**Background**

Workshops that build heavy frames, housings and tanks weld best with the seam lying flat. Turning a three-tonne piece by crane is slow and dangerous. They need a three-axis welding positioner: a turning table on an L-shaped arm, which itself turns on a column that lifts it. The welder runs it by hand and needs no stored positions.

**Goals**

- Carry 3,000 kg, its centre of mass up to 300 mm off the table's axis and 300 mm above its face.
- Lift 550 mm, the full stroke within 70 s.
- Arm reach 1,000 mm, from the face where the arm bolts on to the table's axis.
- Table 1,200 mm across, with 18 mm T-slots to DIN 650 for the customers' fixtures.
- Table and arm turn without limit: the table at any speed from 0.15 to 0.8 rpm, the arm once round within 2.5 minutes.
- The level table sinks to 650 mm above the floor or lower for loading.
- Return 700 A of welding current continuously, with none through bearings.

**Constraints**

- In normal running, at least 120 mm (ISO 13854) between the arm and the floor or the machine's base.
- After an emergency stop or power failure, every axis holds the full load.
- Indoor use among spatter and grinding dust, on a concrete floor that may be drilled.
- Supply 400 V, three-phase, 16 A.
- The machine weighs at most 3,200 kg, for the customers' cranes.
- 20 machines a year. Factory cost at most 40,000 euros.
- Our machine tools take single plates, but no structure as large as the column or arm. Hired machining counts toward the cost.

# The design

**1. What 3,000 kg asks of each axis.** The load weighs 29.4 kN.
- Table: 29.4 kN x 0.3 m = 8.8 kN m.
- Arm: the table's face lies 65 mm from the arm's axis, on the beam's side. The centre of mass is then 235 mm beyond the axis and up to 300 to one side, a lever of 381 mm: 11.2 kN m. The arm's own weight, on the other side of the axis, brings that down to about 10.
- Arm's root: the load can hang 1,375 mm before the carriage. With the arm's own weight that bends the root with about 50 kN m.
- Lift: carriage, arm and table add an estimated 1,775 kg, so 47 kN hangs on it.

**2. Bolt the column down.** The load alone tips the machine with 29.4 kN x 1.16 m = 34 kN m about the base's front edge, and at most 40 with the machine's own weights. A counterweight 0.77 m behind that edge would need about 5 t, which breaks the mass limit. Eight M20 anchors hold it instead. Until they do, even the empty machine would tip with 40 - 34 = 6 kN m. Two feet, screwed to the column's front gussets, therefore reach 600 mm beyond the base: the machine's 28 kN then hold it back with 28 x 0.6 - 6 = 10.8 kN m. They end 3 mm above the floor, so that the base still rests on its front edge and each foot bears about 5 kN. They stay on, 150 mm clear of the turning arm and painted yellow, as someone could stumble over them. Loaded, the machine would tip over them too, with 40 kN m against 57 x 0.6 = 34. It must never be loaded loose.

**3. Cast the seats.** Rails and slewing rings need true seats, but no machine here takes the column or arm, and hiring a boring mill for 20 sets a year works against the cost aim. Rails, lift deck, the arm's flange, the table's ring seat and its gear pad therefore lie on 3 mm beds of steel-filled resin, cast after welding against ground masters. Only single plates are milled.

**4. A screw that holds by itself.** A ball screw would save power, but 47 kN on a 10 mm lead would drive it back with about 67 N m, and the load would hang on the brake alone. A Tr 70 x 10 screw has a lead angle of 2.8 degrees, below its friction angle, so it locks. It hangs from the upper of two taper roller bearings and works in tension.
- The 3 kW motor gives 20 N m x 23 x 0.75 = 345 N m. At a screw efficiency of 0.27 that lifts 58 kN, against 47.
- A load monitor stops it at 60 kN, and a slip clutch limits a jam to 70 kN, or 97 on a freshly greased screw. The screw set bears 100, too close for an estimated friction and the clutch's tolerance. The clutch must be set below its 410 N m; 60 kN ask 354.
- Eight blocks on two size 30 rails take the overhang: about 31 kN on each outer block, plus about 6 sideways, against 47.3. The rails are screwed down every 40 mm, since they have no shoulders to lean on.

**5. Getting low without crushing feet.** A level table at 650 mm brings the arm's underside close to the floor. The lift therefore halts 160 mm above its low end, where the arm, as drawn, clears the base by just over 120 at any angle. It sinks further only with the arm level, a sounder on and both hands on buttons at opposite sides of the cabinet. The carriage only rests on the load nut. If it lands on something the nut sinks away, and a switch stops the motor after 2 mm.

**6. Turning the arm through a ring.** A gearbox straight on the axis would have to give over 11 kN m and would fill the centre, which the cables need. A 796 mm slewing ring with 106 inner teeth and a 20-tooth pinion cuts that 5.3 times. The motor gives 10.1 N m x 500 x 0.5 x 5.3 x 0.96 = 12.8 kN m, against about 10 and 1.1 of ring friction. The ring bears 150 kN m, three times the root's bending. The teeth carry 12.7 / 0.318 = 40 kN, so they are module 6 and induction-hardened.

**7. A closed beam.** An off-centre load twists the arm, and an open channel would give way to it. The beam is a box of S355 plate: a 20 mm skin bent twice, 20 mm cheeks and a bottom whose 8 mm hatch is held by 32 bolts, so that it carries shear and still opens for the table's drive. Two 25 mm webs back the skin's bends, where stress is highest: an estimated 120 MPa, still to be tested.

**8. The table.** A second slewing ring with 94 outer teeth carries the 75 mm faceplate. Its eight T-slots are 30 deep and leave 42 of plate under them at the ring's seat. The drive gives 14.7 N m x 315 x 0.5 x 4.7 x 0.96 = 10.4 kN m, of which the gearbox bears 10.3, against 8.8 and 0.4 for friction and starting. It sits inside the arm on a pad that swings to set the backlash. A separately driven fan cools the motor at low speed.

**9. Current and cables past endless joints.** A cable would wind up on the arm, so an eight-way slip ring feeds the table's motor. The welding current has its own path: at each ring two copper-graphite brushes run on a copper track. At 350 A a brush, on 15.6 cm2, that is 22 A/cm2. After the table's track, the path to the sockets is insulated from the steel. Cables, the carriage's grease line and the return hang in one loop between column and carriage.

**10. Run by eye.** The brief asks for no stored positions, so there are no encoders. Height is read from a scale.

**Making, at 20 a year**
- Most column, carriage and arm parts: S355 plate, cut by laser or plasma, bent or rolled, then welded. No dies or moulds pay. Bends and seams stay within reach of brake and torch.
- Corner posts: sawn square tube.
- Carriage plate, ring seat, gear pad and faceplate: milled as single plates.
- Pinions: 42CrMo4, turned, hobbed and induction-hardened.
- Tracks and contact posts: copper. Their guides: turned phenolic.
- Bought: slewing rings, gearmotors, rails, screw set, bearings, slip ring, brushes, bellows and all electrical devices.

**Assembly**
1. Weld and paint the column, screw on its feet and anchor it. Cast its beds, then fit rails and blocks.
2. Bolt on the carriage, and slide in deck, screw and lift drive from behind.
3. Fit the arm's drive from the column side, then track, slip ring and main ring.
4. Weld and paint the arm, cast its beds and crane it on over two dowels.
5. Fit contact posts and table drive, then the faceplate with its ring. Set the backlash, then ream the pad's second dowel hole.
6. Mount and wire the cabinet. Grease, close the covers and test brakes, limits and stops.

**Service**
- The arm's drive comes out through the column with the arm in place, the table's through the hatch.
- Two nipples on the sill grease guides, nut, the main ring's teeth and screw bearings. The rings' raceways and the table's teeth have points of their own.

**Check against the brief**
- Payload: met by calculation for drives, guides and rings. The neck's stress and weld life are to be tested.
- Lift: met, 550 mm in 53 s. Its lowest 160 mm need a level arm and both hands.
- Reach: met, 1,019 mm.
- Table and T-slots: met, 1,200 mm and 18 mm.
- Turning: met, without stops. Table 0.10 to 0.97 rpm, arm once round in 1.9 minutes.
- Loading height: met, 545 mm, but only in the two-hand zone. Above it the limit is 705.
- Welding return: met by rating, 800 A. Heating is to be tested. None passes a bearing, as long as the welding source's return isn't earthed.
- Gap of 120 mm: not shown yet. As drawn, normal running has only about 3 mm to spare above the base, which weld tolerance and the lift's run-on can use up. Both have to be worked out, and the zone flag set lower to match, so that the lift halts higher. The foot stop has to be checked on each machine. In the two-hand zone it is smaller.
- Holding: met by calculation. The screw locks. The arm's load puts at most 4.2 N m on a 20 N m brake, the table's 6 on 28.
- Spatter and dust: to be tested. Bellows, ring seals and a guard round the table's teeth hold them off, but the air slots in hatch and rear cover are open and still need filters.
- Supply: to be tested. All three motors draw 14.9 A at rated load, brakes and controls under 1 A more. That leaves almost nothing for starting, when the lift alone briefly draws 40 A. The controls must bar the lift while arm or table turns, which they don't yet, and a 16 A supply must be shown to bear that start.
- Mass: estimated at about 2,850 kg, against 3,200. To be weighed. Its centre of mass lies up to 6 / 28 = 0.21 m before the base, ahead of the column's four lifting eyes, so how to sling the whole machine is still to be worked out.
- Volume: met, no part needs its own die or mould.
- Cost: not costed. Resin beds, cut plate, bought drives and the lack of encoders serve it. Quotes and hours have to be added up before release.

Weak spots: something caught under the sinking lift can take the full 47 kN before the motor stops. Guarding people against that is missed. Before release, the floor under and round arm and table must get pressure-sensitive mats that keep the lift from sinking while anyone is on them. Still to be worked out are how far out they must reach, which kind bears hot spatter and loading trucks and fits under an arm that sinks to 54 mm above the floor, and where their relay goes, as the cabinet's rails are full. The model doesn't have these mats.

The machine depends on its floor anchors: its feet hold it only while it is empty. Each anchor's pull has to be proved in the customer's floor before the first load.

Accepted: positions repeat only as well as the operator's eye.

design.py (build123d, millimetres) builds the pieces and their assembly, and ends with product, the parts list, where each made piece names the folder of its shop programs. Its other words: bodies: what moves as one, the first standing still; joins: how the copies of a body hold; joints: a tree, each at 0 in the pose drawn; couples: gears, screws, belts and cables; followers: pushed along until they touch; springs: their two ends; cables: drawn only; order: each copy with the way it comes from, and how far; show: about six seconds of the product at work; stands: false if it is held, hung or bolted down; mounted: what a wall, door or bench holds; slings: cloth or cord fast to two bodies; carries: the load of its use; yearly: how many are made in a year; spec: the ratings, loads, sizes and flows of such a product; drives: what moves each axis; tools: tool points with their payload; unit: two parts of one bought reducer or screw. Part 1 of 6:

FILE: design.py
"""Three-axis L-arm welding positioner for 3,000 kg: lift 550, arm reach 1,000, faceplate 1,200."""

import math
from typing import NamedTuple

from build123d import *


def sin(degrees):
    return math.sin(math.radians(degrees))


def cos(degrees):
    return math.cos(math.radians(degrees))


def tan(degrees):
    return math.tan(math.radians(degrees))


def circle(r, angles, centre=(0, 0)):
    return [(centre[0] + r * cos(a), centre[1] + r * sin(a)) for a in angles]


def spaced(count, start=0):
    return [start + 360 * k / count for k in range(count)]


def grid(xs, ys):
    return [(x, y) for x in xs for y in ys]


def both(value):
    return (-value, value)


# ---------------------------------------------------------------- axes and pose
AXIS_Z = 800  # height of the arm's axis as it stands
LIFT_DOWN, LIFT_UP = 190, 360  # stroke from there
# The foot stop: down to here the arm clears base and floor by 120 at any angle (ISO 13854), and the lift halts.
# It sinks further only with the arm level, a sounder on, and both hands on buttons at the cabinet, out of reach of the gap
FREE_DOWN = 30
ARM_TURN = 5
TABLE_TURN = 259
TABLE_Y = 1075  # carriage to table axis: a reach of 1,000 from the arm's flange, in round figures
PAYLOAD_KG = 3000
# No machine here takes the welded column or arm. Rails, deck, both rings and the table's gear pad lie on beds of steel-filled resin instead,
# cast on the finished weldments against ground and waxed masters, true within 0.03
BED_T = 3

# ---------------------------------------------------------------- column
BASE_W, BASE_FRONT, BASE_BACK, BASE_T, BASE_R = 1250, -215, 680, 25, 25
ANCHOR_HOLE = 24
ANCHORS = grid(both(595), (-175, 220, 615)) + grid(both(220), (580,))
POST, POST_WALL, POST_R, POST_L = 120, 8, 20, 1720
POST_X, POST_FRONT_Y, POST_REAR_Y = 470, 75, 605
POST_INNER = POST_X - POST / 2
POST_FACE_Y, COLUMN_BACK = POST_FRONT_Y - POST / 2, POST_REAR_Y + POST / 2
TOP_Z, MID_Z = BASE_T + POST_L, BASE_T + POST_L / 2
VENT_D = 25  # under each post
TOP_W, TOP_D, TOP_T, TOP_R = 1090, 680, 20, 10
EYES = grid(both(495), (50, 630))
WALL_X, WALL_T = 500, 10  # inner face of the side walls
WALL_Y0, WALL_Y1 = POST_FRONT_Y + POST / 2, POST_REAR_Y - POST / 2
GUSSET_X, GUSSET_L, GUSSET_H, GUSSET_T, GUSSET_LAND = 497, 170, 180, 15, 25
# Two feet on the gussets keep the empty machine from tipping forward until its anchors hold. They end just above the floor, so that the base rests on its own edge.
# Each then bears 5 kN at its tip, and a screw 25 kN at most
FOOT_REACH, FOOT_T, FOOT_H, FOOT_TIP_H, FOOT_FREE, FOOT_PLAY = 600, 20, 155, 50, 3, 12  # the play clears the gussets' welds
FOOT_SCREWS = ((35, 38), (125, 38), (35, 130))
BEAM_W, BEAM_T = 160, 30
BEAM_INNER = POST_INNER - BEAM_W
RIB_T, RIB_BACK, COPE_W, COPE_H, RIB_Z = 20, 215, 50, 15, range(230, 1231, 250)
SHELF_T, SHELF_INNER, SHELF_BACK, SHELF_TOP = 25, 180, 340, 1450
SILL_H, SILL_T, SILL_NIPPLES = 140, 12, grid((-220, -170), (95,))  # they grease the carriage and the thrust bearings
REAR_W, REAR_Z0, REAR_Z1, REAR_T = 990, 170, 1740, 2
REAR_SCREW_Z = [200 + 375 * k for k in range(5)]
KEYHOLE_D, KEYHOLE_SHIFT = 15, 12  # the cover hangs on its two top screws; the top plate leaves no room to lift it, so it slides sideways
HANDLES, HANDLE_SCREWS, HANDLE_D, HANDLE_H = grid(both(300), (1000,)), grid((0,), both(60)), 12, 50
REAR_VENTS = grid((-40, 60, 160), range(1530, 1711, 20)) + grid((-100, 0, 100), range(260, 361, 20))
VENT_L, VENT_W = 80, 8
SCALE_X, SCALE_Z, SCALE_W, SCALE_L, SCALE_T = -454, 840, 30, 612, 2
SCALE_SCREWS = grid((-7,), (23, SCALE_L - 34))
TICK_STEP, TICK_W, TICK_DEEP = 10, 0.3, 0.3

# ---------------------------------------------------------------- carriage and guides
CARRIAGE_W, CARRIAGE_H, CARRIAGE_T, CARRIAGE_R = 800, 840, 40, 12
SKIM = 1  # depth of the machined seats on its back
SEAT_Y = CARRIAGE_T - SKIM
RAIL_X, RAIL_L, RAIL_W, RAIL_H, RAIL_WAIST, RAIL_PITCH, RAIL_SINK = 327, 1400, 28, 26, 20.5, 40, 12  # profile rail 30, ISO 12090
RAIL_HOLES = [RAIL_PITCH * k for k in range(-17, 18)]  # at half pitch, as the screws alone hold the rails down and sideways on their beds
BLOCK_H, BLOCK_W, BLOCK_BODY, BLOCK_FLANGE, BLOCK_L, BLOCK_STEEL, BLOCK_GAP = 42, 90, 58, 16, 120, 93, 6
BLOCK_ALONG, BLOCK_ACROSS, BLOCK_Z = 52, 72, (-346, -216, 216, 346)
BLOCK_SEAT_W, BLOCK_SINK = BLOCK_W + 4, 14
BLOCK_SCREWS = [(x + dx, z + dz) for x, z in grid(both(RAIL_X), BLOCK_Z) for dx, dz in grid(both(BLOCK_ACROSS / 2), both(BLOCK_ALONG / 2))]
LUBE_T, LUBE_Z = BLOCK_Z[3] - BLOCK_Z[2] - BLOCK_L, (BLOCK_Z[2] + BLOCK_Z[3]) / 2  # a plate between each pair of blocks feeds both
LUBE_PORT = (BLOCK_BODY / 2 + 11, BLOCK_H - 12)  # across the rail, and above its foot
RAIL_Y = SEAT_Y + BLOCK_H
BEAM_Y = RAIL_Y + BED_T
RAIL_PINS = grid(both(RAIL_L / 2 - 140), (RAIL_W / 2 + 4,))  # the left rail lies against two dowels, the right is set by running the carriage
RAIL_PIN_D, RAIL_PIN_L, RAIL_PIN_SINK = 8, 20, 14  # they stand on the floors of blind holes, 3 under the passing blocks
STOP_X, STOP_W, STOP_L, STOP_T, STOP_SINK, STOP_SCREWS = 277, 50, 100, 25, 13, grid((-32, 0, 32), (0,))
STRIKER_X, STRIKER_W, STRIKER_L, STRIKER_H = 262, 20, 80, 40  # they meet the stops, and spare the blocks' end caps
OVERRUN = 19  # past each end of the stroke: the limit switch trips after 5, the overtravel switch after 15
SENSOR_X, SENSOR_GAP, SENSOR_L = 391, 2, 70
FLAG_Z, FLAG_L, FLAG_W, FLAG_T = 305, 30, 16, 15
SENSOR_Z = (-600, 0, 600)  # lower limit, overtravel at both ends, upper limit
ZONE_FLAG_Z, ZONE_FLAG_L = MID_Z - AXIS_Z + FREE_DOWN, LIFT_DOWN - FREE_DOWN + 30  # before the zone switch, in the middle of the right beam
LEVEL_R, LEVEL_ANGLE, LEVEL_FLAG, LEVEL_FLAG_L = 173, 190, 12, 40  # the level switch sees the arm's flag within 2 degrees of the loading position
LEVEL_SWITCH, LEVEL_FLAG_AT = circle(LEVEL_R, (LEVEL_ANGLE, LEVEL_ANGLE + 90))
POINTER_Z, POINTER_ROOT, POINTER_FOOT, POINTER_CRANK, POINTER_L, POINTER_W, POINTER_T = 283, -402, 36, 13, 32, 18, 2
POINTER_BEND, POINTER_SCREWS = 45, (-388, -375)
BELLOWS_W, BELLOWS_FRONT, BELLOWS_BACK, BELLOWS_T = 812, 10, 46, 2
UPPER_PLEATS = (20, 36, 72, 72, 72, 72, 68, 52, 38)  # crest to crest, from the column toward the carriage
LOWER_PLEATS = (10, 58, 78, 76, 72, 14, 12, 12, 12)
STRIP_L, STRIP_W, STRIP_T, STRIP_Y, STRIP_SCREWS = 470, 20, 3, 64, (-210, -70, 70, 210)
STRIP_Z = CARRIAGE_H / 2 - 15

# ---------------------------------------------------------------- lift drive
SCREW_Y, SCREW_D, SCREW_LEAD, SCREW_END_Z = 170, 70, 10, 590  # Tr 70 x 10, DIN 103
JOURNAL_D, STUB_D, STUB_TOP, STUB_KEY_Z = 50, 40, 190, 140  # the stub floats on its key in the gearbox's hollow shaft: only the thrust bearings locate the screw
CLUTCH_D, CLUTCH_H = 90, 28  # the disc springs and ring nut of the gearbox's slip clutch
DECK_W, DECK_FRONT, DECK_BACK, DECK_T = 490, 60, 330, 40
DECK_TOP = SHELF_TOP + BED_T + DECK_T
DECK_SCREW_X, DECK_SCREW_Y, DECK_BED = 220, (150, 300), (50, 200)
DECK_SCREWS = grid(both(DECK_SCREW_X), DECK_SCREW_Y)
HOUSING_D, HOUSING_L, HOUSING_FLANGE_T, HOUSING_WEB_D, HOUSING_WEB_T = 140, 100, 25, 90, 10
HOUSING_FLANGE_D, HOUSING_SCREWS, HOUSING_PILOT_D, HOUSING_PILOT_L = 200, circle(82.5, spaced(4, 45)), 130, 3.5  # flange FF165, IEC 60072
HOUSING_WASHER = (10.5, 20, 2)  # ISO 7089 M10: bolts and nuts clamp deck, housing and that flange, whose holes are plain
BEARING_D, BEARING_T, CUP_L, CONE_L, CONTACT_ANGLE = 110, 29.25, 19, 27, 29  # two 31310, back to back: the upper bears the hanging load, the lower steadies the screw
# Grease enters over the upper bearing and passes both. The seal under them has its lip outward: it keeps dust out and grease in, and lets the spent grease past
SEAL_SHAFT_D, SEAL_D, SEAL_W = 65, 120, 12  # DIN 3760
SHOULDER_Z = SEAL_W + 3 - HOUSING_L
HOUSING_WEB_Z = SHOULDER_Z + BEARING_T
LOCKNUT_D, LOCKNUT_H = 75, 25  # M50 x 1.5; carriage, arm and work hang on it
FORK_W, FORK_L, FORK_T, FORK_SLOT, FORK_Z = 230, 190, 40, 104, 130
FORK_RIB_X, FORK_RIB_H, FORK_RIB_T = 90, 95, 15
FORK_PLATE_W, FORK_PLATE_Z, FORK_PLATE_T, FORK_SCREWS = 250, (25, 225), 20, grid((-62, -22, 22, 62), (52, 203))  # screwed on, so that no heavy weld bows the carriage's seats
FORK_Y = CARRIAGE_T + FORK_PLATE_T
NUT_D, NUT_L, NUT_FLANGE_D, NUT_FLANGE_T, SAFETY_L, SAFETY_GAP = 100, 70, 170, 30, 50, 4
# The nut rocks on a spherical seat, and floats under the fork on four sleeves, so that it finds the screw's line
NUT_SCREWS, NUT_SEAT_H, SPHERE_R, SPHERE_D = grid(both(68), both(24)), 20, 120, 124
SLEEVE_D, NUT_FLOAT, NUT_WASHER_T = 18, 1, 3
# The carriage only rests on it. If the lift lands on something, nut and seat sink away from the fork, and after 2 the landing switch stops the motor
NUT_DROP, LANDING_SWITCH, LANDING_L, LANDING_RELIEF = 10, (0, -72), 50, (20, 12)
SLEEVE_L = NUT_SEAT_H + FORK_T + NUT_DROP
WEAR_SWITCH, WEAR_TIP, WEAR_GAP, NUT_PORT = (0, 74), 6, 6, 60  # a factor-1 switch sees bronze at its full 4: 2 of wear bring the safety nut's collar within that
LIFT_RATIO = 23

# ---------------------------------------------------------------- slewing rings and gearing
MODULE, PRESSURE_ANGLE, HOB_CORNER, BACKLASH = 6, 20, 1.5, 0.15  # the largest module that is hobbed here; backlash of each wheel
SHIFT = 0.5  # profile shift of the pinions; the rings' teeth give way by as much
RING_H, TABLE_RING_H, RING_STEP, GEAR_STEP, RING_PILOT, BALL_D = 56, 68, 12, 6, 3, 20  # the plain ring is lower than the whole by one step, the toothed ring by the other
RING_HALF_H = RING_H - RING_STEP
RING_GAP, LIP_REACH = 1, 1.6  # from the raceway's middle to each ring, and to the seal's free lip
MAIN_OUTER_R, MAIN_RACE_R, MAIN_OUTER_BOLT_R, MAIN_INNER_BOLT_R, MAIN_BOLTS = 398, 364, 384, 345, 40
MAIN_TEETH, TABLE_TEETH, PINION_TEETH = 106, 94, 20
MAIN_OUTER_BOLTS = circle(MAIN_OUTER_BOLT_R, spaced(MAIN_BOLTS))
FLANGE_PIN_ANGLES, REAR_BOLT_ANGLES = (36, 324), (45, 54, 306, 315)  # under the beam's top and cheeks: two dowels, and four bolts from behind
MAIN_INNER_HOLES = circle(MAIN_INNER_BOLT_R, spaced(MAIN_BOLTS))
FLANGE_BOLTS = circle(MAIN_INNER_BOLT_R, [a for a in spaced(MAIN_BOLTS) if a not in FLANGE_PIN_ANGLES + REAR_BOLT_ANGLES])
FLANGE_PINS, REAR_BOLTS = circle(MAIN_INNER_BOLT_R, FLANGE_PIN_ANGLES), circle(MAIN_INNER_BOLT_R, REAR_BOLT_ANGLES)
PIN_D, REAR_BOLT_SINK, ACCESS_D = 12, 13, 20
ACCESS_HOLES = circle(MAIN_INNER_BOLT_R, [a - ARM_TURN for a in REAR_BOLT_ANGLES])  # in the carriage, for those bolts and their driver
MAIN_NIPPLES, TEETH_PORT = (4.5, -13.5), (0, -320)  # for the raceway, and through the carriage for the teeth
TABLE_RACE_R, TABLE_BORE_R, TABLE_OUTER_BOLT_R, TABLE_INNER_BOLT_R, TABLE_BOLTS = 225, 184, 248, 200, 18
TABLE_OUTER_HOLES = circle(TABLE_OUTER_BOLT_R, spaced(TABLE_BOLTS, 10))
FACEPLATE_BOLTS = circle(TABLE_OUTER_BOLT_R, [a for a in spaced(TABLE_BOLTS, 10) if a not in (90, 270)])  # two fall on T-slots
TABLE_INNER_BOLTS = circle(TABLE_INNER_BOLT_R, spaced(TABLE_BOLTS, 10))
SEAT_PINS, TABLE_RING_PORT = circle(TABLE_INNER_BOLT_R, spaced(2)), 100
ARM_PINION_ANGLE = 238
ARM_PINION = circle(MODULE * (MAIN_TEETH - PINION_TEETH) / 2, [ARM_PINION_ANGLE])[0]
TABLE_PINION = (MODULE * (TABLE_TEETH + PINION_TEETH) / 2, 0)
PINION_L, PINION_FACE, PINION_HUB_D, PINION_BORE, PINION_RECESS_D, PINION_RECESS = 100, 60, 100, 70, 88, 14
PINION_TIP_D, PINION_CLEAR = MODULE * (PINION_TEETH + 2 + 2 * SHIFT), 2
PINION_KEY, PINION_KEYS, PINION_KEYWAY, KEYWAY_R = (20, 12, 80), spaced(2), 39.9, 0.5  # DIN 6885
STUB_KEY = (12, 8, 80)  # DIN 6885
SHIFT_GAIN = 2 * SHIFT * MODULE * tan(PRESSURE_ANGLE)  # by which a pinion's tooth is thicker on the pitch circle
END_PLATE_D, END_PLATE_T = 84, 12
GEAR_FLANGE_D, GEAR_FLANGE_T, GEAR_PILOT_D, GEAR_SEAT_D = 220, 18, 150, 224
GEAR_SCREWS = circle(95, spaced(8, 22.5))
ARM_RATIO, TABLE_RATIO = 500, 315

# ---------------------------------------------------------------- arm: u runs from the arm's axis toward the beam, v across it
# The payload 300 beyond the table's axis bends the neck with 50 kN m: 120 MPa at the skin's first bend and in the webs' throats, under 95 elsewhere
# Cheeks and drum shell are bevelled down to a root face and welded through (ISO 9692-1). Their grooves are drawn open, without the weld metal
BEVEL, BUTT_BEVEL, ROOT_FACE = 45, 30, 2  # from the plate's face; the second makes a vee of 40 with the drum shell's end
FLANGE_R, FLANGE_T, FLANGE_BORE = 367, 30, 140  # the slip ring passes the bore
FLANGE_LAND, FLANGE_BLEND = 10, 40  # it runs on as the beam's back, this much wider than the cheeks
FLANGE_BACK = RING_H - RING_PILOT + BED_T  # distances in front of the carriage
FLANGE_FRONT = FLANGE_BACK + FLANGE_T
FLANGE_BED_R = (331, MAIN_RACE_R - RING_GAP - 1)
DRUM_R, DRUM_T, DRUM_FRONT = 322, 20, 180
DRUM_RIM, RIM_RUN_OUT = 4, 10  # its rounded front edge is ground as a chamfer
SKIN_T, SKIN_BEND_R, SKIN_BEND = 20, 45, 45
NECK_U, TOP_U, BOTTOM_U, TOP_HALF = 140, 250, 525, 280  # the beam beyond its slope
NECK_V = math.sqrt(DRUM_R**2 - NECK_U**2)
BEND_TANGENT = SKIN_BEND_R * tan(SKIN_BEND / 2)
SLOPE_L = (TOP_U - NECK_U - BEND_TANGENT) / cos(SKIN_BEND) - 2 * BEND_TANGENT
TOP_START = DRUM_FRONT + (TOP_U - NECK_U - BEND_TANGENT) * tan(SKIN_BEND) + BEND_TANGENT
NOSE_Y, NOSE_T, ARM_END, BULGE_R, TOP_BORE = 1300, 12, 1322, 310, 360
CHEEK_T, CHEEK_LEAN = 20, 6
WEB_V, WEB_T, WEB_START, WEB_U, WEB_LEG, WEB_END, WEB_R = 175, 25, -60, 310, 140, 400, 60  # two webs back both bends of the skin, and pass round the table's motor
HATCH_HALF, HATCH_START, HATCH_END, HATCH_T = 215, 170, 1286, 8
# The hatch's bolts stand on a rim of the bottom plate, outside cheeks and nose and 6 clear of their welds
HATCH_ROW_V, HATCH_ROW, HATCH_EDGE = 270, [TABLE_Y - 151 - 88 * k for k in range(14)], 18
HATCH_ENDS = (HATCH_ROW[0], TABLE_Y - NOSE_Y - NOSE_T - 22)
BOTTOM_T, BOTTOM_HALF, BOTTOM_END, BOTTOM_CLIP = 15, HATCH_ROW_V + HATCH_EDGE, HATCH_ENDS[1] - HATCH_EDGE, (42, 88)
HATCH_SCREWS = grid(HATCH_ROW, both(HATCH_ROW_V)) + grid(HATCH_ENDS, both(HATCH_ROW_V / 3))
HATCH_PINS, HATCH_EYES = grid(HATCH_ENDS, (-45,)), grid((TABLE_Y - 430, TABLE_Y - 1030), (0,))  # it rests on two dowels, and takes two M8 eye bolts
HATCH_VENTS = grid([TABLE_Y - first - 25 * k for first in (200, 1050) for k in range(9)], (120,))
WINDOW_R, WINDOW_SLOPE = 150, 70  # under the drum's cover
COVER_R, COVER_HALF, COVER_T, COVER_CORNER = 232, 195, 2, 10
COVER_SCREWS, COVER_SLOPE_SCREWS = circle(219, (75, 180, 285)), grid((50,), both(181))
# The table's gearmotor comes out through the hatch on its pad. One master casts the beds of pad and ring seat, parallel within 0.03 over the pad.
# The pad swings about its first dowel, which moves the pinion 0.3 either way; with the backlash set, the second is reamed through pad and skin
PAD_L, PAD_Y0, PAD_Y1, PAD_T, PAD_WINDOW, PAD_ROWS = 236, -190, 222, 20, 212, (-170, 203)
PAD_SCREWS, PAD_PINS = grid((-78, -26, 26, 78), PAD_ROWS), grid((0,), PAD_ROWS)
PAD_U = TOP_U + SKIN_T + BED_T + PAD_T
SPACER_D, SPACER_T, SEAT_D, SEAT_T, SEAT_BORE = 450, 25, 458, 20, 60
SEAT_U = TOP_U - SPACER_T - BED_T
GUARD_R, GUARD_PINION_R, GUARD_T, GUARD_H = 300, 118, 3, 105
GUARD_ANGLE = math.degrees(math.acos((GUARD_R - GUARD_PINION_R) / TABLE_PINION[0]))
GUARD_STRAIGHT, GUARD_SEAM = TABLE_PINION[0] * sin(GUARD_ANGLE), 0.5
PORT_AT, PORT_L, PORT_H, PORT_LAP, PORT_COVER_T = (GUARD_STRAIGHT - 100, -10), 120, 56, 7, 2  # in the guard, to grease and gauge the table's teeth
PORT_SCREWS = grid(both(PORT_L / 2 + 10), (0,))

# ---------------------------------------------------------------- faceplate
FACEPLATE_D, FACEPLATE_T, FACEPLATE_CHAMFER, CENTRE_D = 1200, 75, 1.5, 90
FACE_U = SEAT_U - SEAT_T - (TABLE_RING_H - 2 * RING_PILOT) - FACEPLATE_T
SLOTS, SLOT_W, SLOT_UNDER_W, SLOT_UNDER_H, SLOT_DEEP = 8, 18, 30, 12, 30  # T-slot 18, DIN 650
FIXTURE_HOLES, FIXTURE_PLUG_L = circle(365, spaced(3, 67)), 16  # plugged from behind, as they pass over the pinion
FACEPLATE_SEAT_R = 290

# ---------------------------------------------------------------- welding return and slip ring
# From the table's track on, the return is insulated from the steel, so that none of it passes a bearing, a guide or an earth wire
TRACK_IN, TRACK_OUT, TRACK_T, TRACK_SCREWS, INSULATOR_T, INSULATOR_LAP = 75, 160, 8, circle(92, spaced(6, 180)), 4, 2
STUDS, INSULATING_SCREWS = TRACK_SCREWS[:2], TRACK_SCREWS[2:]
STUD_D, STUD_L, STUD_HOLE, STUD_LUG_ANGLE = 20, 74, 25, 150
CONTACT_R = 135
ARM_CONTACTS, TABLE_CONTACTS = circle(CONTACT_R, both(30)), circle(CONTACT_R, (195, 240))
CONTACT_REACH = FLANGE_FRONT - INSULATOR_T - TRACK_T  # from the guide's flange to the track
GUIDE_D, GUIDE_L, GUIDE_FLANGE_D, GUIDE_FLANGE_T, GUIDE_FLOOR, GUIDE_SCREWS = 55, 62, 84, 8, 4, circle(35, spaced(3, 60))
GUIDE_WASHER = (6.4, 12, 1.6)
HEAD_D, HEAD_L, SHANK_D, STEM_D, POST_PLAY = 45, 10, 20, 16, 0.1
BRUSH_L, BRUSH_STUD_L = 16, 12  # 25 A/cm2 and 10 N/cm2 on its face
POST_END = CONTACT_REACH - BRUSH_L
CONTACT_IN, CONTACT_OUT = 6, 8  # travel of a current post
STEM_END = -GUIDE_FLANGE_T - CONTACT_OUT
SPRING_D, SPRING_WIRE, SPRING_COILS, SPRING_FREE = 27, 3, 6, 60
SPRING_L = POST_END - HEAD_L - GUIDE_FLOOR
LUG_T, LUG_L, LUG_BARREL, LUG_WASHER_T, WELD_CABLE = 4, 55, 25, 2.5, 20
SOCKET_D, SOCKET_L, SOCKET_HOLE, SOCKET_COLLAR_D, SOCKET_COLLAR_T = 30, 34, 36.5, 52, 3
SLIP_FLANGE_D, SLIP_FLANGE_T, SLIP_D, SLIP_CAP_D, SLIP_L, SLIP_OUTLET = 130, 8, 96, 44, 130, 110
SLIP_SCREWS, SLIP_BORE, SLIP_SHOULDER = circle(57, spaced(4, 45)), 30, FLANGE_FRONT - 4
DRIVER_PIN, DRIVER_PIN_D, DRIVER_BUSH_D, DRIVER_FLANGE, DRIVER_T = (-38, 0), 8, 14, grid((-84,), both(12)), 4  # the rotor floats: a rubber bush leads its pin
GLAND_X, LOOP_FRONT, LOOP_BACK, LOOP_BOTTOM, GLAND_PLATE_W, GLAND_PLATE_T = (-460, -421, -378, -331, -288), 258, 500, 600, 70, 8
MOTOR_GLAND_X, RETURN_GLAND_X = GLAND_X[:2], GLAND_X[2:4]
GLAND, RETURN_GLAND, GLAND_CABLE = (25, 29, 30), (32, 36, 35), 17  # thread, across flats, height; and the thickest cable in the smaller one
OUTRIGGER_X, OUTRIGGER_W, OUTRIGGER_T, OUTRIGGER_Z = -215, 60, 12, 48
OUTRIGGER_SCREWS = grid((OUTRIGGER_X,), (LOOP_FRONT - 18, LOOP_FRONT + 18))
LOOP_SHELF_Z, SOCKET_X, SOCKET_Z = 1000, (-370, -300), 95
LOOP_WAYS = circle(6.5, (216, 144, 288, 72, 0))  # in the last gland of the loop: wear switch, earth, grease, level switch, landing switch
COLUMN_EARTH, CARRIAGE_EARTH, ARM_EARTH = (331, 980), (-228, 100), (40, -125)

# ---------------------------------------------------------------- greasing and braking resistors
FITTING_L, FITTING_GRIP, GREASE_TUBE = 16, 8, 6
DISTRIBUTOR_AT, DISTRIBUTOR, DISTRIBUTOR_SCREWS = (190, 0), (40, 100, 30), grid((0,), both(40))  # on the carriage's back
OUTLET_ROWS, OUTLET_H = (-22, 0, 22), 11
RESISTOR, RESISTOR_AT, RESISTOR_SCREWS = (60, 215, 30), grid((400, 480), (1500,)), grid((0,), both(100))  # inside the left wall, which cools them

# ---------------------------------------------------------------- cabinet: x along its width, y up, z from its back to its door
CAB_W, CAB_H, CAB_D, CAB_T, CAB_BEND_R = 500, 700, 206, 1.5, 1.5
CAB_BACK, CAB_Y, CAB_Z = 535, 345, 1370
CAB_OPEN_W, CAB_OPEN_H = 410, 640
CAB_SCREWS, CAB_DUCT, DUCT_D = grid(both(180), both(300)), (0, -270), 70
# Each cable's place in the duct's membrane and its diameter: three motors, three limit switches, two earths, zone, level and wear switch, two resistors, landing switch
DUCT_WAYS = ((-16, 0, 12), (0, -16, 12), (0, 18, 12), (18, -8, 5), (18, 0, 5), (18, 8, 5), (14, -20, 4), (1, 1, 4), (16, 17, 5), (26, -4, 5), (26, 4, 5), (-17, 17, 7), (-15, -16, 7), (22, -15, 5))
SPACER_L, SPACER_BAR = CAB_BACK - WALL_X - WALL_T, 25
DOOR_GAP, DOOR_D = 4, 17
DOOR_FACE = CAB_D + DOOR_GAP + DOOR_D
RIM_W, RIM_L, RIM_R, RIM_SEAM, GASKET_T, GASKET_SQUEEZE = 424, 654, 15, 0.5, 6, 2
RIM_H = DOOR_GAP + DOOR_D - CAB_T - GASKET_T + GASKET_SQUEEZE
FAN, FAN_T, FAN_SCREWS = 92, 25, grid(both(41.25), both(41.25))
FAN_AT, OUTLET_AT, VENT_SLOTS = (-190, 110), (250, 110), range(-33, 34, 11)  # y, z on the rear side
FILTER, FILTER_T, MAT, MAT_T, MESH_PITCH, MESH_GAP = 96, 7, 76, 4.5, 6, 5
EARTH_STUDS = ((60, -300), (110, -290))  # in the cabinet and on its door
HINGE_X, HINGE_Z, HINGE_Y, HINGE_PIN = CAB_W / 2 - DOOR_D / 2, DOOR_FACE - DOOR_D / 2, both(250), 14
LOCKS, LOCK_D, LOCK_FLAT = grid((-185,), both(260)), 19, 16
DOOR_CATCH_X, CLINCH_HOLE = 180, 5.4  # a screw through the door's lower rim ends 3 under the seal rim, so that the shut door can't be lifted off
PANEL_HOLE = 22.5  # IEC 60947-5-1
SIDE_LAMP, SIDE_BUTTONS = (100, 126), grid((10, -60, -130), (98, 154))  # y, z
REAR_CONTROLS = grid((100, 10, -60), (154,))  # y, z on the rear side: sounder, low-zone button, override key
DOOR_LAMP, DOOR_BUTTON, MAIN_SWITCH = (0, 5), (0, -80), (0, -168)
PLUG_AT, PLUG_CUT, PLUG_SCREWS = (130, 80), (60, 35), grid(both(41.5), both(16))  # x, z; size 10 B
MAINS_GLAND, BLIND_PLUG = (-200, 70), (220, 25)
PANEL_W, PANEL_H, PANEL_Y, PANEL_T, PANEL_Z = 400, 500, 40, 4, 10
PANEL_SCREWS = grid(both(185), (PANEL_Y - 210, PANEL_Y + 210))
DIN_L, DIN_Y, DIN_SCREWS = 340, (20, -135, 210), (-160, 0, 160)  # top-hat rail 35 x 7.5, IEC 60715
SHORT_DIN_X, SHORT_DIN_L, SHORT_DIN_SCREWS = 120, 100, both(40)
DIN_RAIL_SCREWS = grid(DIN_SCREWS, DIN_Y[:2]) + grid([SHORT_DIN_X + x for x in SHORT_DIN_SCREWS], DIN_Y[2:])
INVERTER, INVERTER_AT = (108, 130, 135), grid((-118, 2), (210,))
INVERTER_SCREWS = grid(both(42), both(72))
# DIN rail devices: width, height, depth, poles, rail, places along it
BREAKER = (53, 85, 70, 3, 0, (-138, -83))
MOTOR_SWITCH = (45, 90, 78, 3, 0, (-32,))
MAIN_CONTACTOR = (45, 78, 86, 4, 0, (16, 63))
SAFETY_RELAY = (22, 96, 110, 2, 0, (99,))
SUPPLY = (40, 90, 100, 2, 0, (133,))
LIFT_CONTACTOR = (45, 78, 86, 4, 1, (-142, -95))
LIFT_RECTIFIER = (22, 80, 75, 2, 1, (-58,))
LOAD_MONITOR = (45, 78, 86, 4, 1, (-21,))
RECTIFIER = (22, 80, 75, 2, 2, (84, 108))  # arm, table
PHASE_RELAY = (22, 90, 80, 2, 2, (132,))
INTERLOCK = (22, 96, 100, 2, 2, (156,))
TERMINALS = (150, 50, 42, 24, 1, (85,))
HOLDER_Y0, HOLDER_Y1, HOLDER_Z0, HOLDER_Z1, HOLDER_T = 50, 320, 610, 925, 3
HOLDER_SCREWS = grid((160, 305), (690, 790))
PENDANT_Y, PENDANT_Z, PENDANT_W, PENDANT_H, PENDANT_D, PENDANT_FOOT = 237, 742, 95, 255, 85, 25
PENDANT_KNOBS = (32, -22, -76)
LEDGE_W, LEDGE_L, LEDGE_RELIEF = 90, 35, 3  # the holder's ledge takes a blow on the stop button


class Gearmotor(NamedTuple):
    """A bought worm gearmotor: output along +z from the flange's face at z = 0, worm and motor along +x."""

    centres: float
    wheel_r: float
    width: float
    worm_case_r: float
    neck: float  # flange face to gear case
    shoulder: float  # flange face to the shaft's shoulder
    stage: float  # length of the helical stage or motor adapter
    motor_d: float
    motor_l: float
    side: int  # where its terminal box is
    fixing_d: float = 12  # of the holes in its flange
    tapped: bool = False
    hollow: bool = False
    forced: bool = False  # its fan has a motor of its own

    @property
    def case_r(self):
        return self.wheel_r + 22

    @property
    def worm(self):
        return Plane((0, self.centres, -self.neck - self.width / 2), x_dir=(0, self.side, 0), z_dir=(1, 0, 0))

    @property
    def motor_at(self):
        return self.case_r + self.stage

    @property
    def inlet(self):
        return self.worm.from_local_coords((self.motor_d / 2 + 25, 0, self.motor_at + 75 - self.side * 72))


ARM_DRIVE = Gearmotor(140, 112, 220, 70, 176, SEAT_Y + FLANGE_BACK - PINION_CLEAR - PINION_L, 80, 174, 338, 1, fixing_d=13.5)
TABLE_DRIVE = Gearmotor(125, 100, 200, 62, 28, PAD_U - SKIM - FACE_U - FACEPLATE_T - PINION_CLEAR - PINION_L, 80, 196, 360, -1, tapped=True, forced=True)
LIFT_DRIVE = Gearmotor(95, 76, 130, 50, 50, 0, 12, 196, 360, -1, hollow=True)


# ---------------------------------------------------------------- holes
PITCH = {4: 0.7, 5: 0.8, 6: 1, 8: 1.25, 10: 1.5, 12: 1.75, 14: 2, 16: 2, 20: 2.5, 22: 1.5, 25: 1.5, 32: 1.5}
TAP_DRILL = {4: 3.3, 5: 4.2, 6: 5, 8: 6.8, 10: 8.5, 12: 10.2, 14: 12, 16: 14, 20: 17.5, 25: 23.5, 32: 30.5}
CLEARANCE = {4: 4.5, 5: 5.5, 6: 6.6, 8: 9, 10: 11, 12: 13.5, 14: 15.5, 16: 17.5}


class Holes(NamedTuple):
    """Like holes in one face, whose normal points out of the metal; depth is that of the full diameter."""

    face: Plane
    at: list
    d: float
    depth: float
    thread: float = 0
    thread_l: float = 0
    counterbore: tuple = ()
    countersink: float = 0
    reamed: bool = False
    fine_pitch: float = 0


def top(z):
    return Plane.XY.offset(z)


def under(z):
    """The underside at z; its points keep their x, but their y is reversed."""
    return Plane((0, 0, z), x_dir=(1, 0, 0), z_dir=(0, 0, -1))


def seen_from(face, at):
    return [(x, -y) for x, y in at] if face.z_dir.Z < -0.99 else list(at)


def tapped(face, at, d, length, depth=None):
    return Holes(face, seen_from(face, at), TAP_DRILL[d], depth or length + 3 * PITCH[d], d, length)


def tapped_through(face, at, d, thickness):
    return tapped(face, at, d, thickness + 2 * PITCH[d], thickness + 4 * PITCH[d])


def clear(face, at, d, thickness, **more):
    return Holes(face, seen_from(face, at), CLEARANCE[d], thickness + 1, **more)


def reamed(face, at, d, depth):
    return Holes(face, seen_from(face, at), d, depth, reamed=True)


def around(centres, points):
    return [(x + dx, y + dy) for x, y in centres for dx, dy in points]


def radial(r, angle, z):
    """Looks outward from the z axis, at that radius."""
    return Plane((*circle(r, [angle])[0], z), x_dir=(0, 0, 1), z_dir=(cos(angle), sin(angle), 0))


POST_FACE = Plane((0, -POST / 2, 0), x_dir=(1, 0, 0), z_dir=(0, -1, 0))
BASE_HOLES = [tapped(top(BASE_T), grid(STRIP_SCREWS, (STRIP_Y,)), 6, 14)]
GUSSET_HOLES = [tapped_through(top(GUSSET_T), FOOT_SCREWS, 14, GUSSET_T)]
FOOT_HOLES = [clear(top(FOOT_T), FOOT_SCREWS, 14, FOOT_T)]
TOP_HOLES = [tapped_through(top(TOP_T), EYES, 20, TOP_T), tapped(under(0), grid(STRIP_SCREWS, (STRIP_Y,)), 6, 13)]
SCALE_POST_HOLES = [tapped_through(POST_FACE, [(SCALE_X + POST_X + x, SCALE_Z - BASE_T + z) for x, z in SCALE_SCREWS], 4, POST_WALL)]
REAR_POST_HOLES = [tapped_through(POST_FACE, [(0, z - BASE_T) for z in REAR_SCREW_Z], 8, POST_WALL)]
LEFT_WALL_HOLES = [
    tapped_through(top(WALL_T), [(CAB_Y - x, CAB_Z + y) for x, y in CAB_SCREWS] + HOLDER_SCREWS, 8, WALL_T),
    tapped_through(top(WALL_T), around(RESISTOR_AT, RESISTOR_SCREWS), 5, WALL_T),
]
SILL_HOLES = [tapped_through(top(SILL_T), SILL_NIPPLES, 8, SILL_T)]
STOP_AT = grid(both((LIFT_DOWN + LIFT_UP + CARRIAGE_H + STOP_L) / 2 + OVERRUN), (RAIL_X - STOP_X,))
BEAM_HOLES = [
    tapped(top(BEAM_T), grid(RAIL_HOLES, (0,)), 8, 20),
    tapped(top(BEAM_T), around(STOP_AT, STOP_SCREWS), 12, 22, BEAM_T + 1),
    reamed(top(BEAM_T), RAIL_PINS, RAIL_PIN_D, RAIL_PIN_SINK),
    Holes(top(BEAM_T), [(AXIS_Z + z - MID_Z, RAIL_X - x) for x, z in ACCESS_HOLES[:1]], ACCESS_D, BEAM_T + 1),
    Holes(top(BEAM_T), grid(SENSOR_Z, (RAIL_X - SENSOR_X,)), 12.5, BEAM_T + 1),
]
STOP_HOLES = [clear(top(STOP_T), STOP_SCREWS, 12, STOP_T, counterbore=(20, STOP_SINK))]
SHELF_HOLES = [tapped_through(top(SHELF_T), [p for p in DECK_SCREWS if p[0] > 0], 16, SHELF_T)]
DECK_HOLES = [clear(top(DECK_T), DECK_SCREWS, 16, DECK_T), clear(top(DECK_T), [(x, SCREW_Y + y) for x, y in HOUSING_SCREWS], 10, DECK_T)]
HOUSING_PORT = radial(HOUSING_FLANGE_D / 2, 90, HOUSING_FLANGE_T / 2)
HOUSING_HOLES = [clear(top(HOUSING_FLANGE_T), HOUSING_SCREWS, 10, HOUSING_FLANGE_T), tapped(HOUSING_PORT, [(0, 0)], 8, 8, (HOUSING_FLANGE_D - BEARING_D) / 2 + 1)]
LANDING_AT = around([(0, SCREW_Y)], [LANDING_SWITCH])
FORK_HOLES = [
    Holes(top(FORK_T), around([(0, SCREW_Y)], NUT_SCREWS), SLEEVE_D + 2 * NUT_FLOAT, FORK_T + 1),
    Holes(under(0), seen_from(under(0), LANDING_AT), *LANDING_RELIEF),
    Holes(top(FORK_T), LANDING_AT, 11, FORK_T - 8, 12, FORK_T - LANDING_RELIEF[1], fine_pitch=1),
]
FORK_PLATE_HOLES = [clear(top(FORK_PLATE_T), FORK_SCREWS, 16, FORK_PLATE_T)]
OUTRIGGER_HOLES = [tapped_through(top(OUTRIGGER_T), OUTRIGGER_SCREWS, 10, OUTRIGGER_T)]
GLAND_PLATE_HOLES = [
    tapped_through(top(GLAND_PLATE_T), grid(MOTOR_GLAND_X + GLAND_X[4:], (0,)), GLAND[0], GLAND_PLATE_T),
    tapped_through(top(GLAND_PLATE_T), grid(RETURN_GLAND_X, (0,)), RETURN_GLAND[0], GLAND_PLATE_T),
]
CARRIAGE_CLAMP_HOLES = [tapped(top(0), SLIP_SCREWS, 6, 16, CARRIAGE_T + 1), tapped(top(0), INSULATING_SCREWS, 8, 16, CARRIAGE_T + 1)]
CARRIAGE_HOLES = [
    tapped(top(-RING_PILOT), MAIN_OUTER_BOLTS, 12, 25),
    clear(top(0), BLOCK_SCREWS, 10, CARRIAGE_T, counterbore=(18, BLOCK_SINK)),
    tapped(under(-SEAT_Y), around([ARM_PINION], GEAR_SCREWS), 12, 25),
    Holes(top(0), ACCESS_HOLES, ACCESS_D, CARRIAGE_T + 1),
    Holes(top(0), STUDS, STUD_HOLE, CARRIAGE_T + 1),
    Holes(top(0), [LEVEL_SWITCH], 12.5, CARRIAGE_T + 1),
    tapped(under(-CARRIAGE_T), [TEETH_PORT], 8, 10, CARRIAGE_T + 1),
    tapped(top(0), grid(POINTER_SCREWS, (POINTER_Z,)), 5, 12),
    tapped(under(-CARRIAGE_T), grid(STRIP_SCREWS, both(STRIP_Z)) + around([DISTRIBUTOR_AT], DISTRIBUTOR_SCREWS), 6, 14),
    tapped(under(-CARRIAGE_T), FORK_SCREWS, 16, 28, 33),
]
FLANGE_GUIDE_HOLES = [tapped(top(FLANGE_T), around(ARM_CONTACTS, GUIDE_SCREWS) + DRIVER_FLANGE, 6, 16)]
FLANGE_HOLES = [clear(under(0), FLANGE_BOLTS, 12, FLANGE_T), tapped(under(0), REAR_BOLTS, 12, 18), reamed(under(0), FLANGE_PINS, PIN_D, 22)]
SPACER_HOLES = [clear(top(SPACER_T), TABLE_INNER_BOLTS, 16, SPACER_T), reamed(top(SPACER_T), SEAT_PINS, PIN_D, SPACER_T + 1)]
SEAT_CLAMP_HOLES = [tapped(under(0), around(TABLE_CONTACTS, GUIDE_SCREWS), 6, 16, SEAT_T + 1)]
SEAT_HOLES = [clear(under(0), TABLE_INNER_BOLTS, 16, SEAT_T), reamed(under(0), SEAT_PINS, PIN_D, SEAT_T + 1)]
PAD_HOLES = [clear(top(PAD_T), PAD_SCREWS, 14, PAD_T), clear(top(PAD_T), GEAR_SCREWS, 12, PAD_T), reamed(top(PAD_T), PAD_PINS, PIN_D, PAD_T + 1)]
BOTTOM_HOLES = [tapped_through(under(0), HATCH_SCREWS, 12, BOTTOM_T), reamed(under(0), HATCH_PINS, PIN_D, BOTTOM_T + 1)]
HATCH_HOLES = [tapped_through(top(HATCH_T), HATCH_EYES, 8, HATCH_T)]
NOSE_NIPPLE = (400, 0)
NOSE_HOLES = [tapped_through(top(NOSE_T), [NOSE_NIPPLE], 8, NOSE_T)]
FACEPLATE_HOLES = [
    tapped(under(RING_PILOT - FACEPLATE_T), FACEPLATE_BOLTS, 14, 31, FACEPLATE_T),
    tapped(top(0), FIXTURE_HOLES, 16, 32, FACEPLATE_T + 1),
    tapped(under(-FACEPLATE_T), FIXTURE_HOLES, 16, FIXTURE_PLUG_L + 4),
    tapped(under(-FACEPLATE_T), TRACK_SCREWS, 8, 20),
]
TRACK_HOLES = [clear(top(TRACK_T), TRACK_SCREWS, 8, TRACK_T, countersink=19)]
INSULATOR_HOLES = [Holes(top(INSULATOR_T), INSULATING_SCREWS, CLEARANCE[8], INSULATOR_T + 1), Holes(top(INSULATOR_T), STUDS, STUD_D + 0.5, INSULATOR_T + 1)]
STUD_HOLES = [tapped(under(0), [(0, 0)], 8, 20), tapped(top(STUD_L), [(0, 0)], 10, 20)]
GUIDE_HOLES = [clear(under(-GUIDE_FLANGE_T), GUIDE_SCREWS, 6, GUIDE_FLANGE_T)]
CONTACT_HOLES = [tapped(under(STEM_END), [(0, 0)], 10, 20), tapped(top(POST_END), [(0, 0)], 10, BRUSH_STUD_L + 3)]
END_PLATE_HOLES = [clear(top(END_PLATE_T), [(0, 0)], 16, END_PLATE_T, countersink=34)]
PANEL_HOLES = [tapped_through(top(PANEL_T), DIN_RAIL_SCREWS + around(INVERTER_AT, INVERTER_SCREWS), 4, PANEL_T)]


# ---------------------------------------------------------------- features
ON = (Align.CENTER, Align.CENTER, Align.MIN)


def section(*profile):
    """A half section of (radius, z) points, for a revolve about z."""
    with BuildSketch(Plane.XZ) as sketch:
        Polygon(*profile, align=None)
    return sketch.sketch


def block(x0, x1, y0, y1, z0, z1, mode=Mode.ADD):
    with Locations(((x0 + x1) / 2, (y0 + y1) / 2, (z0 + z1) / 2)):
        Box(abs(x1 - x0), abs(y1 - y0), abs(z1 - z0), mode=mode)


def rod(d, z0, z1, at=((0, 0),), mode=Mode.ADD):
    with Locations(*[(x, y, (z0 + z1) / 2) for x, y in at]):
        Cylinder(d / 2, abs(z1 - z0), mode=mode)


def bore(d, z0, z1, at=((0, 0),)):
    rod(d, z0, z1, at, Mode.SUBTRACT)


def hexagon(across_flats, z):
    with BuildSketch(top(z)) as sketch:
        RegularPolygon(across_flats / 2, 6, major_radius=False)
    return sketch.sketch


def drill(groups):
    for holes in groups:
        r = holes.d / 2
        mouth = [(r, 0)]
        if holes.thread:
            mouth = [(holes.thread / 2, 0), (holes.thread / 2, -holes.thread_l), (r, -holes.thread_l)]
        elif holes.counterbore:
            mouth = [(holes.counterbore[0] / 2, 0), (holes.counterbore[0] / 2, -holes.counterbore[1]), (r, -holes.counterbore[1])]
        elif holes.countersink:
            mouth = [(holes.countersink / 2, 0), (r, r - holes.countersink / 2)]
        with BuildPart(mode=Mode.PRIVATE) as tool:
            revolve(section((0, 0), *mouth, (r, -holes.depth), (0, -holes.depth - r / tan(59))), Axis.Z)
        with Locations(*[holes.face.location * Pos(x, y) for x, y in holes.at]):
            add(tool.part, mode=Mode.SUBTRACT)


def bend_axis(edge, t, r, angle):
    return Axis(edge.origin + edge.z_dir * (t + r), -edge.y_dir)


def after_bend(edge, t, r, angle):
    """The underside of the flat that follows a bend upward, which starts at the plane edge and runs along its x."""
    axis = bend_axis(edge, t, r, angle)
    turn = Axis((0, 0, 0), axis.direction)
    return Plane(axis.position + (edge.origin - axis.position).rotate(turn, angle), edge.x_dir.rotate(turn, angle), edge.z_dir.rotate(turn, angle))


def fold(edge, spans, t, r, angle):
    """Adds that bend, over the spans of the edge's y, and gives the next flat's plane."""
    for y0, y1 in spans:
        cut = Plane(edge.from_local_coords((0, (y0 + y1) / 2, t / 2)), edge.y_dir, edge.x_dir)
        revolve(Face.make_rect(y1 - y0, t, cut), bend_axis(edge, t, r, angle), angle)
    return after_bend(edge, t, r, angle)


def along(plane, distance):
    return Plane(plane.origin + plane.x_dir * distance, plane.x_dir, plane.z_dir)


def rectangle(x0, x1, y0, y1, radius=0, mode=Mode.ADD):
    with Locations(((x0 + x1) / 2, (y0 + y1) / 2)):
        if radius:
            RectangleRounded(abs(x1 - x0), abs(y1 - y0), radius, mode=mode)
        else:
            Rectangle(abs(x1 - x0), abs(y1 - y0), mode=mode)


def pierce(d, at):
    with Locations(*at):
        Circle(d / 2, mode=Mode.SUBTRACT)


def bevel(edge, land, t, angle=BEVEL):
    """Bevels a plate's top down to a land, along an edge at z = 0 that has the metal on its left."""
    run, slope = edge % 0, tan(angle)
    with BuildPart(mode=Mode.PRIVATE) as groove:
        with BuildSketch(Plane(edge @ 0, x_dir=(-run.Y, run.X, 0), z_dir=run)):
            Polygon((-1, land - slope), ((t + 1 - land) / slope, t + 1), (-1, t + 1), align=None)
        sweep(path=edge)
    add(groove.part, mode=Mode.SUBTRACT)


def gear_outline(teeth, root_r, tip_r, thinned, z, first=0):
    """Involute teeth, the first on the angle first."""
    pitch_r = MODULE * teeth / 2
    base_r = pitch_r * cos(PRESSURE_ANGLE)

    def involute(r):
        roll = math.acos(base_r / r)
        return math.degrees(math.tan(roll) - roll)

    def half(r):
        return math.degrees((math.pi * MODULE / 2 - thinned) / (2 * pitch_r)) + involute(pitch_r) - involute(max(r, base_r))

    def root_fillet(slope):
        """Radius and half angle of the tooth where the hob's corner cuts it."""
        depth = pitch_r - root_r - HOB_CORNER
        corner = math.pi * MODULE / 4 + thinned / 2 - depth * tan(PRESSURE_ANGLE) - HOB_CORNER / cos(PRESSURE_ANGLE)
        x, y = depth * tan(slope) + HOB_CORNER * sin(slope), pitch_r - depth - HOB_CORNER * cos(slope)
        return math.hypot(x, y), 180 / teeth - math.degrees(math.atan2(x, y) - (depth * tan(slope) - corner) / pitch_r)

    if root_r < base_r:
        foot = [root_fillet(slope) for slope in (0, 20, 35, 50, 62, 90 - PRESSURE_ANGLE)]
        curves = [foot, foot[-1:] + [(r, half(r)) for r in (foot[-1][0] + (tip_r - foot[-1][0]) * (k / 5) ** 1.5 for k in range(1, 6))]]
    else:
        curves = [[(r, half(r)) for r in (root_r, (root_r + tip_r) / 2, tip_r)]]
    edges, root_half = [], curves[0][0][1]
    for a in spaced(teeth, first):
        for curve, s in grid(curves, both(1)):
            points = [Vector(circle(r, [a + s * angle])[0]) for r, angle in curve]
            edges.append(Edge.make_spline(points) if len(points) > 3 else Edge.make_three_point_arc(*points))
        edges.append(Edge.make_three_point_arc(*circle(tip_r, (a - half(tip_r), a, a + half(tip_r)))))
        edges.append(Edge.make_three_point_arc(*circle(root_r, (a + root_half, a + 180 / teeth, a + 360 / teeth - root_half))))
    return Pos(0, 0, z) * Face(Wire(edges))


# ---------------------------------------------------------------- column
def make_base_plate():
    with BuildPart() as plate:
        with BuildSketch():
            rectangle(-BASE_W / 2, BASE_W / 2, BASE_FRONT, BASE_BACK, BASE_R)
            pierce(ANCHOR_HOLE, ANCHORS)
            pierce(VENT_D, grid(both(POST_X), (POST_FRONT_Y, POST_REAR_Y)))
        extrude(amount=BASE_T)
        drill(BASE_HOLES)
    return plate.part

def make_post(holes=()):
    with BuildPart() as post:
        with BuildSketch():
            RectangleRounded(POST, POST, POST_R)
            RectangleRounded(POST - 2 * POST_WALL, POST - 2 * POST_WALL, POST_R - POST_WALL, mode=Mode.SUBTRACT)
        extrude(amount=POST_L)
        drill(holes)
    return post.part


def make_scale_post():
    return make_post(SCALE_POST_HOLES)


def make_rear_post():
    return make_post(REAR_POST_HOLES)


def make_right_wall():
    with BuildPart() as wall:
        with BuildSketch():
            rectangle(WALL_Y0, WALL_Y1, BASE_T, TOP_Z)
        extrude(amount=WALL_T)
    return wall.part


def make_left_wall():
    with BuildPart() as wall:
        with BuildSketch():
            rectangle(WALL_Y0, WALL_Y1, BASE_T, TOP_Z)
            pierce(DUCT_D, [(CAB_Y - CAB_DUCT[0], CAB_Z + CAB_DUCT[1])])
        extrude(amount=WALL_T)
        drill(LEFT_WALL_HOLES)
    return wall.part


def make_top_plate():
    with BuildPart() as plate:
        with BuildSketch():
            rectangle(-TOP_W / 2, TOP_W / 2, 0, TOP_D, TOP_R)
        extrude(amount=TOP_T)
        drill(TOP_HOLES)
    return plate.part


def make_foot_gusset():
    with BuildPart() as gusset:
        with BuildSketch():
            Polygon((0, 0), (GUSSET_L, 0), (GUSSET_L, GUSSET_LAND), (GUSSET_LAND, GUSSET_H), (0, GUSSET_H), align=None)
        extrude(amount=GUSSET_T)
        drill(GUSSET_HOLES)
    return gusset.part


def make_front_foot():
    """x forward from the post's face, y up from the base plate's top, as in the gusset."""
    edge, floor = POST_FACE_Y - BASE_FRONT, FOOT_FREE - BASE_T
    step, tip = edge + FOOT_PLAY, edge + FOOT_REACH
    with BuildPart() as foot:
        with BuildSketch():
            Polygon((FOOT_PLAY, FOOT_PLAY), (step, FOOT_PLAY), (step, floor), (tip, floor), (tip, floor + FOOT_TIP_H), (60, FOOT_H), (FOOT_PLAY, FOOT_H), align=None)
        extrude(amount=FOOT_T)
        drill(FOOT_HOLES)
    return foot.part


def make_rail_beam():
    """x along the rail, y toward the middle of the column."""
    with BuildPart() as beam:
        block(-POST_L / 2, POST_L / 2, RAIL_X - POST_INNER, RAIL_X - BEAM_INNER, 0, BEAM_T)
        drill(BEAM_HOLES)
    return beam.part


def round_the_post():
    """The edge of a rib along rail beam, post and side wall; the cope passes the sensor leads."""
    x, y = POST_INNER - 15, BEAM_Y + BEAM_T
    return [(x, y), (x, WALL_Y0), (x + COPE_H, WALL_Y0 + COPE_H), (x + COPE_W, WALL_Y0 + COPE_H), (x + COPE_W, WALL_Y0), (WALL_X, WALL_Y0)]


def make_rib():
    x, y = BEAM_INNER + 10, BEAM_Y + BEAM_T
    with BuildPart() as rib:
        with BuildSketch():
            Polygon((x, y), *round_the_post(), (WALL_X, RIB_BACK), (POST_INNER - 30, RIB_BACK), (x, y + 20), align=None)
        extrude(amount=RIB_T)
    return rib.part


def make_shelf():
    with BuildPart() as shelf:
        with BuildSketch():
            Polygon((SHELF_INNER, BEAM_Y + BEAM_T), *round_the_post(), (WALL_X, SHELF_BACK), (SHELF_INNER, SHELF_BACK), align=None)
        extrude(amount=SHELF_T)
        drill(SHELF_HOLES)
    return shelf.part


def make_sill():
    with BuildPart() as sill:
        with BuildSketch():
            rectangle(*both(REAR_W / 2), BASE_T, BASE_T + SILL_H)
            pierce(SOCKET_HOLE, grid(SOCKET_X, (SOCKET_Z,)))
        extrude(amount=SILL_T)
        drill(SILL_HOLES)
    return sill.part


def make_loop_shelf():
    with BuildPart() as shelf:
        with BuildSketch():
            rectangle(-WALL_X, GLAND_X[-1] + 30, *both(GLAND_PLATE_W / 2))
        extrude(amount=GLAND_PLATE_T)
        drill(GLAND_PLATE_HOLES)
    return shelf.part


def make_rear_cover():
    with BuildPart() as cover:
        with BuildSketch():
            rectangle(-REAR_W / 2, REAR_W / 2, REAR_Z0, REAR_Z1, 10)
            pierce(CLEARANCE[8], grid(both(POST_X), REAR_SCREW_Z[:-1]))
            with Locations(*grid(both(POST_X), REAR_SCREW_Z[-1:])):
                SlotCenterPoint((KEYHOLE_SHIFT / 2, 0), (0, 0), CLEARANCE[8], mode=Mode.SUBTRACT)
                pierce(KEYHOLE_D, [(KEYHOLE_SHIFT, 0)])
            pierce(CLEARANCE[6], around(HANDLES, HANDLE_SCREWS))
            with Locations(*REAR_VENTS):
                SlotOverall(VENT_L, VENT_W, mode=Mode.SUBTRACT)
        extrude(amount=REAR_T)
    return cover.part


def make_handle():
    half = HANDLE_SCREWS[1][1]
    with BuildPart() as handle:
        with BuildLine(Plane.YZ):
            FilletPolyline((-half, 0), (-half, HANDLE_H), (half, HANDLE_H), (half, 0), radius=20)
        with BuildSketch():
            with Locations(HANDLE_SCREWS[0]):
                Circle(HANDLE_D / 2)
        sweep()
        bore(6, 0, 12, HANDLE_SCREWS)
    return handle.part


def make_rail_bed():
    with BuildPart() as bed:
        with BuildSketch():
            Rectangle(RAIL_L, RAIL_W)
            pierce(CLEARANCE[8], grid(RAIL_HOLES, (0,)))
        extrude(amount=BED_T)
    return bed.part


def make_deck_bed():
    """y as in the column."""
    with BuildPart() as bed:
        with BuildSketch():
            with Locations((0, sum(DECK_SCREW_Y) / 2)):
                Rectangle(*DECK_BED)
            pierce(CLEARANCE[16], grid((0,), DECK_SCREW_Y))
        extrude(amount=BED_T)
    return bed.part


def make_ring_bed(r_in, r_out, holes, d):
    with BuildPart() as bed:
        with BuildSketch():
            Circle(r_out)
            Circle(r_in, mode=Mode.SUBTRACT)
            pierce(d, holes)
        extrude(amount=BED_T)
    return bed.part


def make_resistor():
    """Wire-wound, in a finned aluminium case; its lead leaves toward -y."""
    width, length, height = RESISTOR
    body = length / 2 - 18
    with BuildPart() as resistor:
        block(*both(width / 2 - 8), *both(length / 2), 0, 2)
        block(*both(width / 2), *both(body), 0, height)
        for x in range(-24, 25, 8):
            block(x - 2, x + 2, *both(body), height - 3, height, Mode.SUBTRACT)
        bore(CLEARANCE[5], 0, 2, RESISTOR_SCREWS)
    return resistor.part


def make_end_stop():
    with BuildPart() as stop:
        Box(STOP_L, STOP_W, STOP_T, align=ON)
        drill(STOP_HOLES)
    return stop.part


def scale_ticks():
    """Height and length of each tick, over the pointer's stroke."""
    first = AXIS_Z + POINTER_Z - LIFT_DOWN - SCALE_Z
    return [(first + z, 22 if z % 100 == 0 else 14 if z % 50 == 0 else 8) for z in range(0, LIFT_DOWN + LIFT_UP + 1, TICK_STEP)]


def make_scale():
    with BuildPart() as scale:
        with BuildSketch():
            rectangle(-SCALE_W / 2, SCALE_W / 2, 0, SCALE_L)
            pierce(CLEARANCE[4], SCALE_SCREWS)
        extrude(amount=SCALE_T)
        with BuildSketch(top(SCALE_T)):
            for z, length in scale_ticks():
                rectangle(SCALE_W / 2 - 1 - length, SCALE_W / 2 - 1, z - TICK_W / 2, z + TICK_W / 2)
        extrude(amount=-TICK_DEEP, mode=Mode.SUBTRACT)
    return scale.part


def make_bellows_strip():
    with BuildPart() as strip:
        with BuildSketch():
            RectangleRounded(STRIP_L, STRIP_W, 2)
            pierce(CLEARANCE[6], grid(STRIP_SCREWS, (0,)))
        extrude(amount=STRIP_T)
    return strip.part
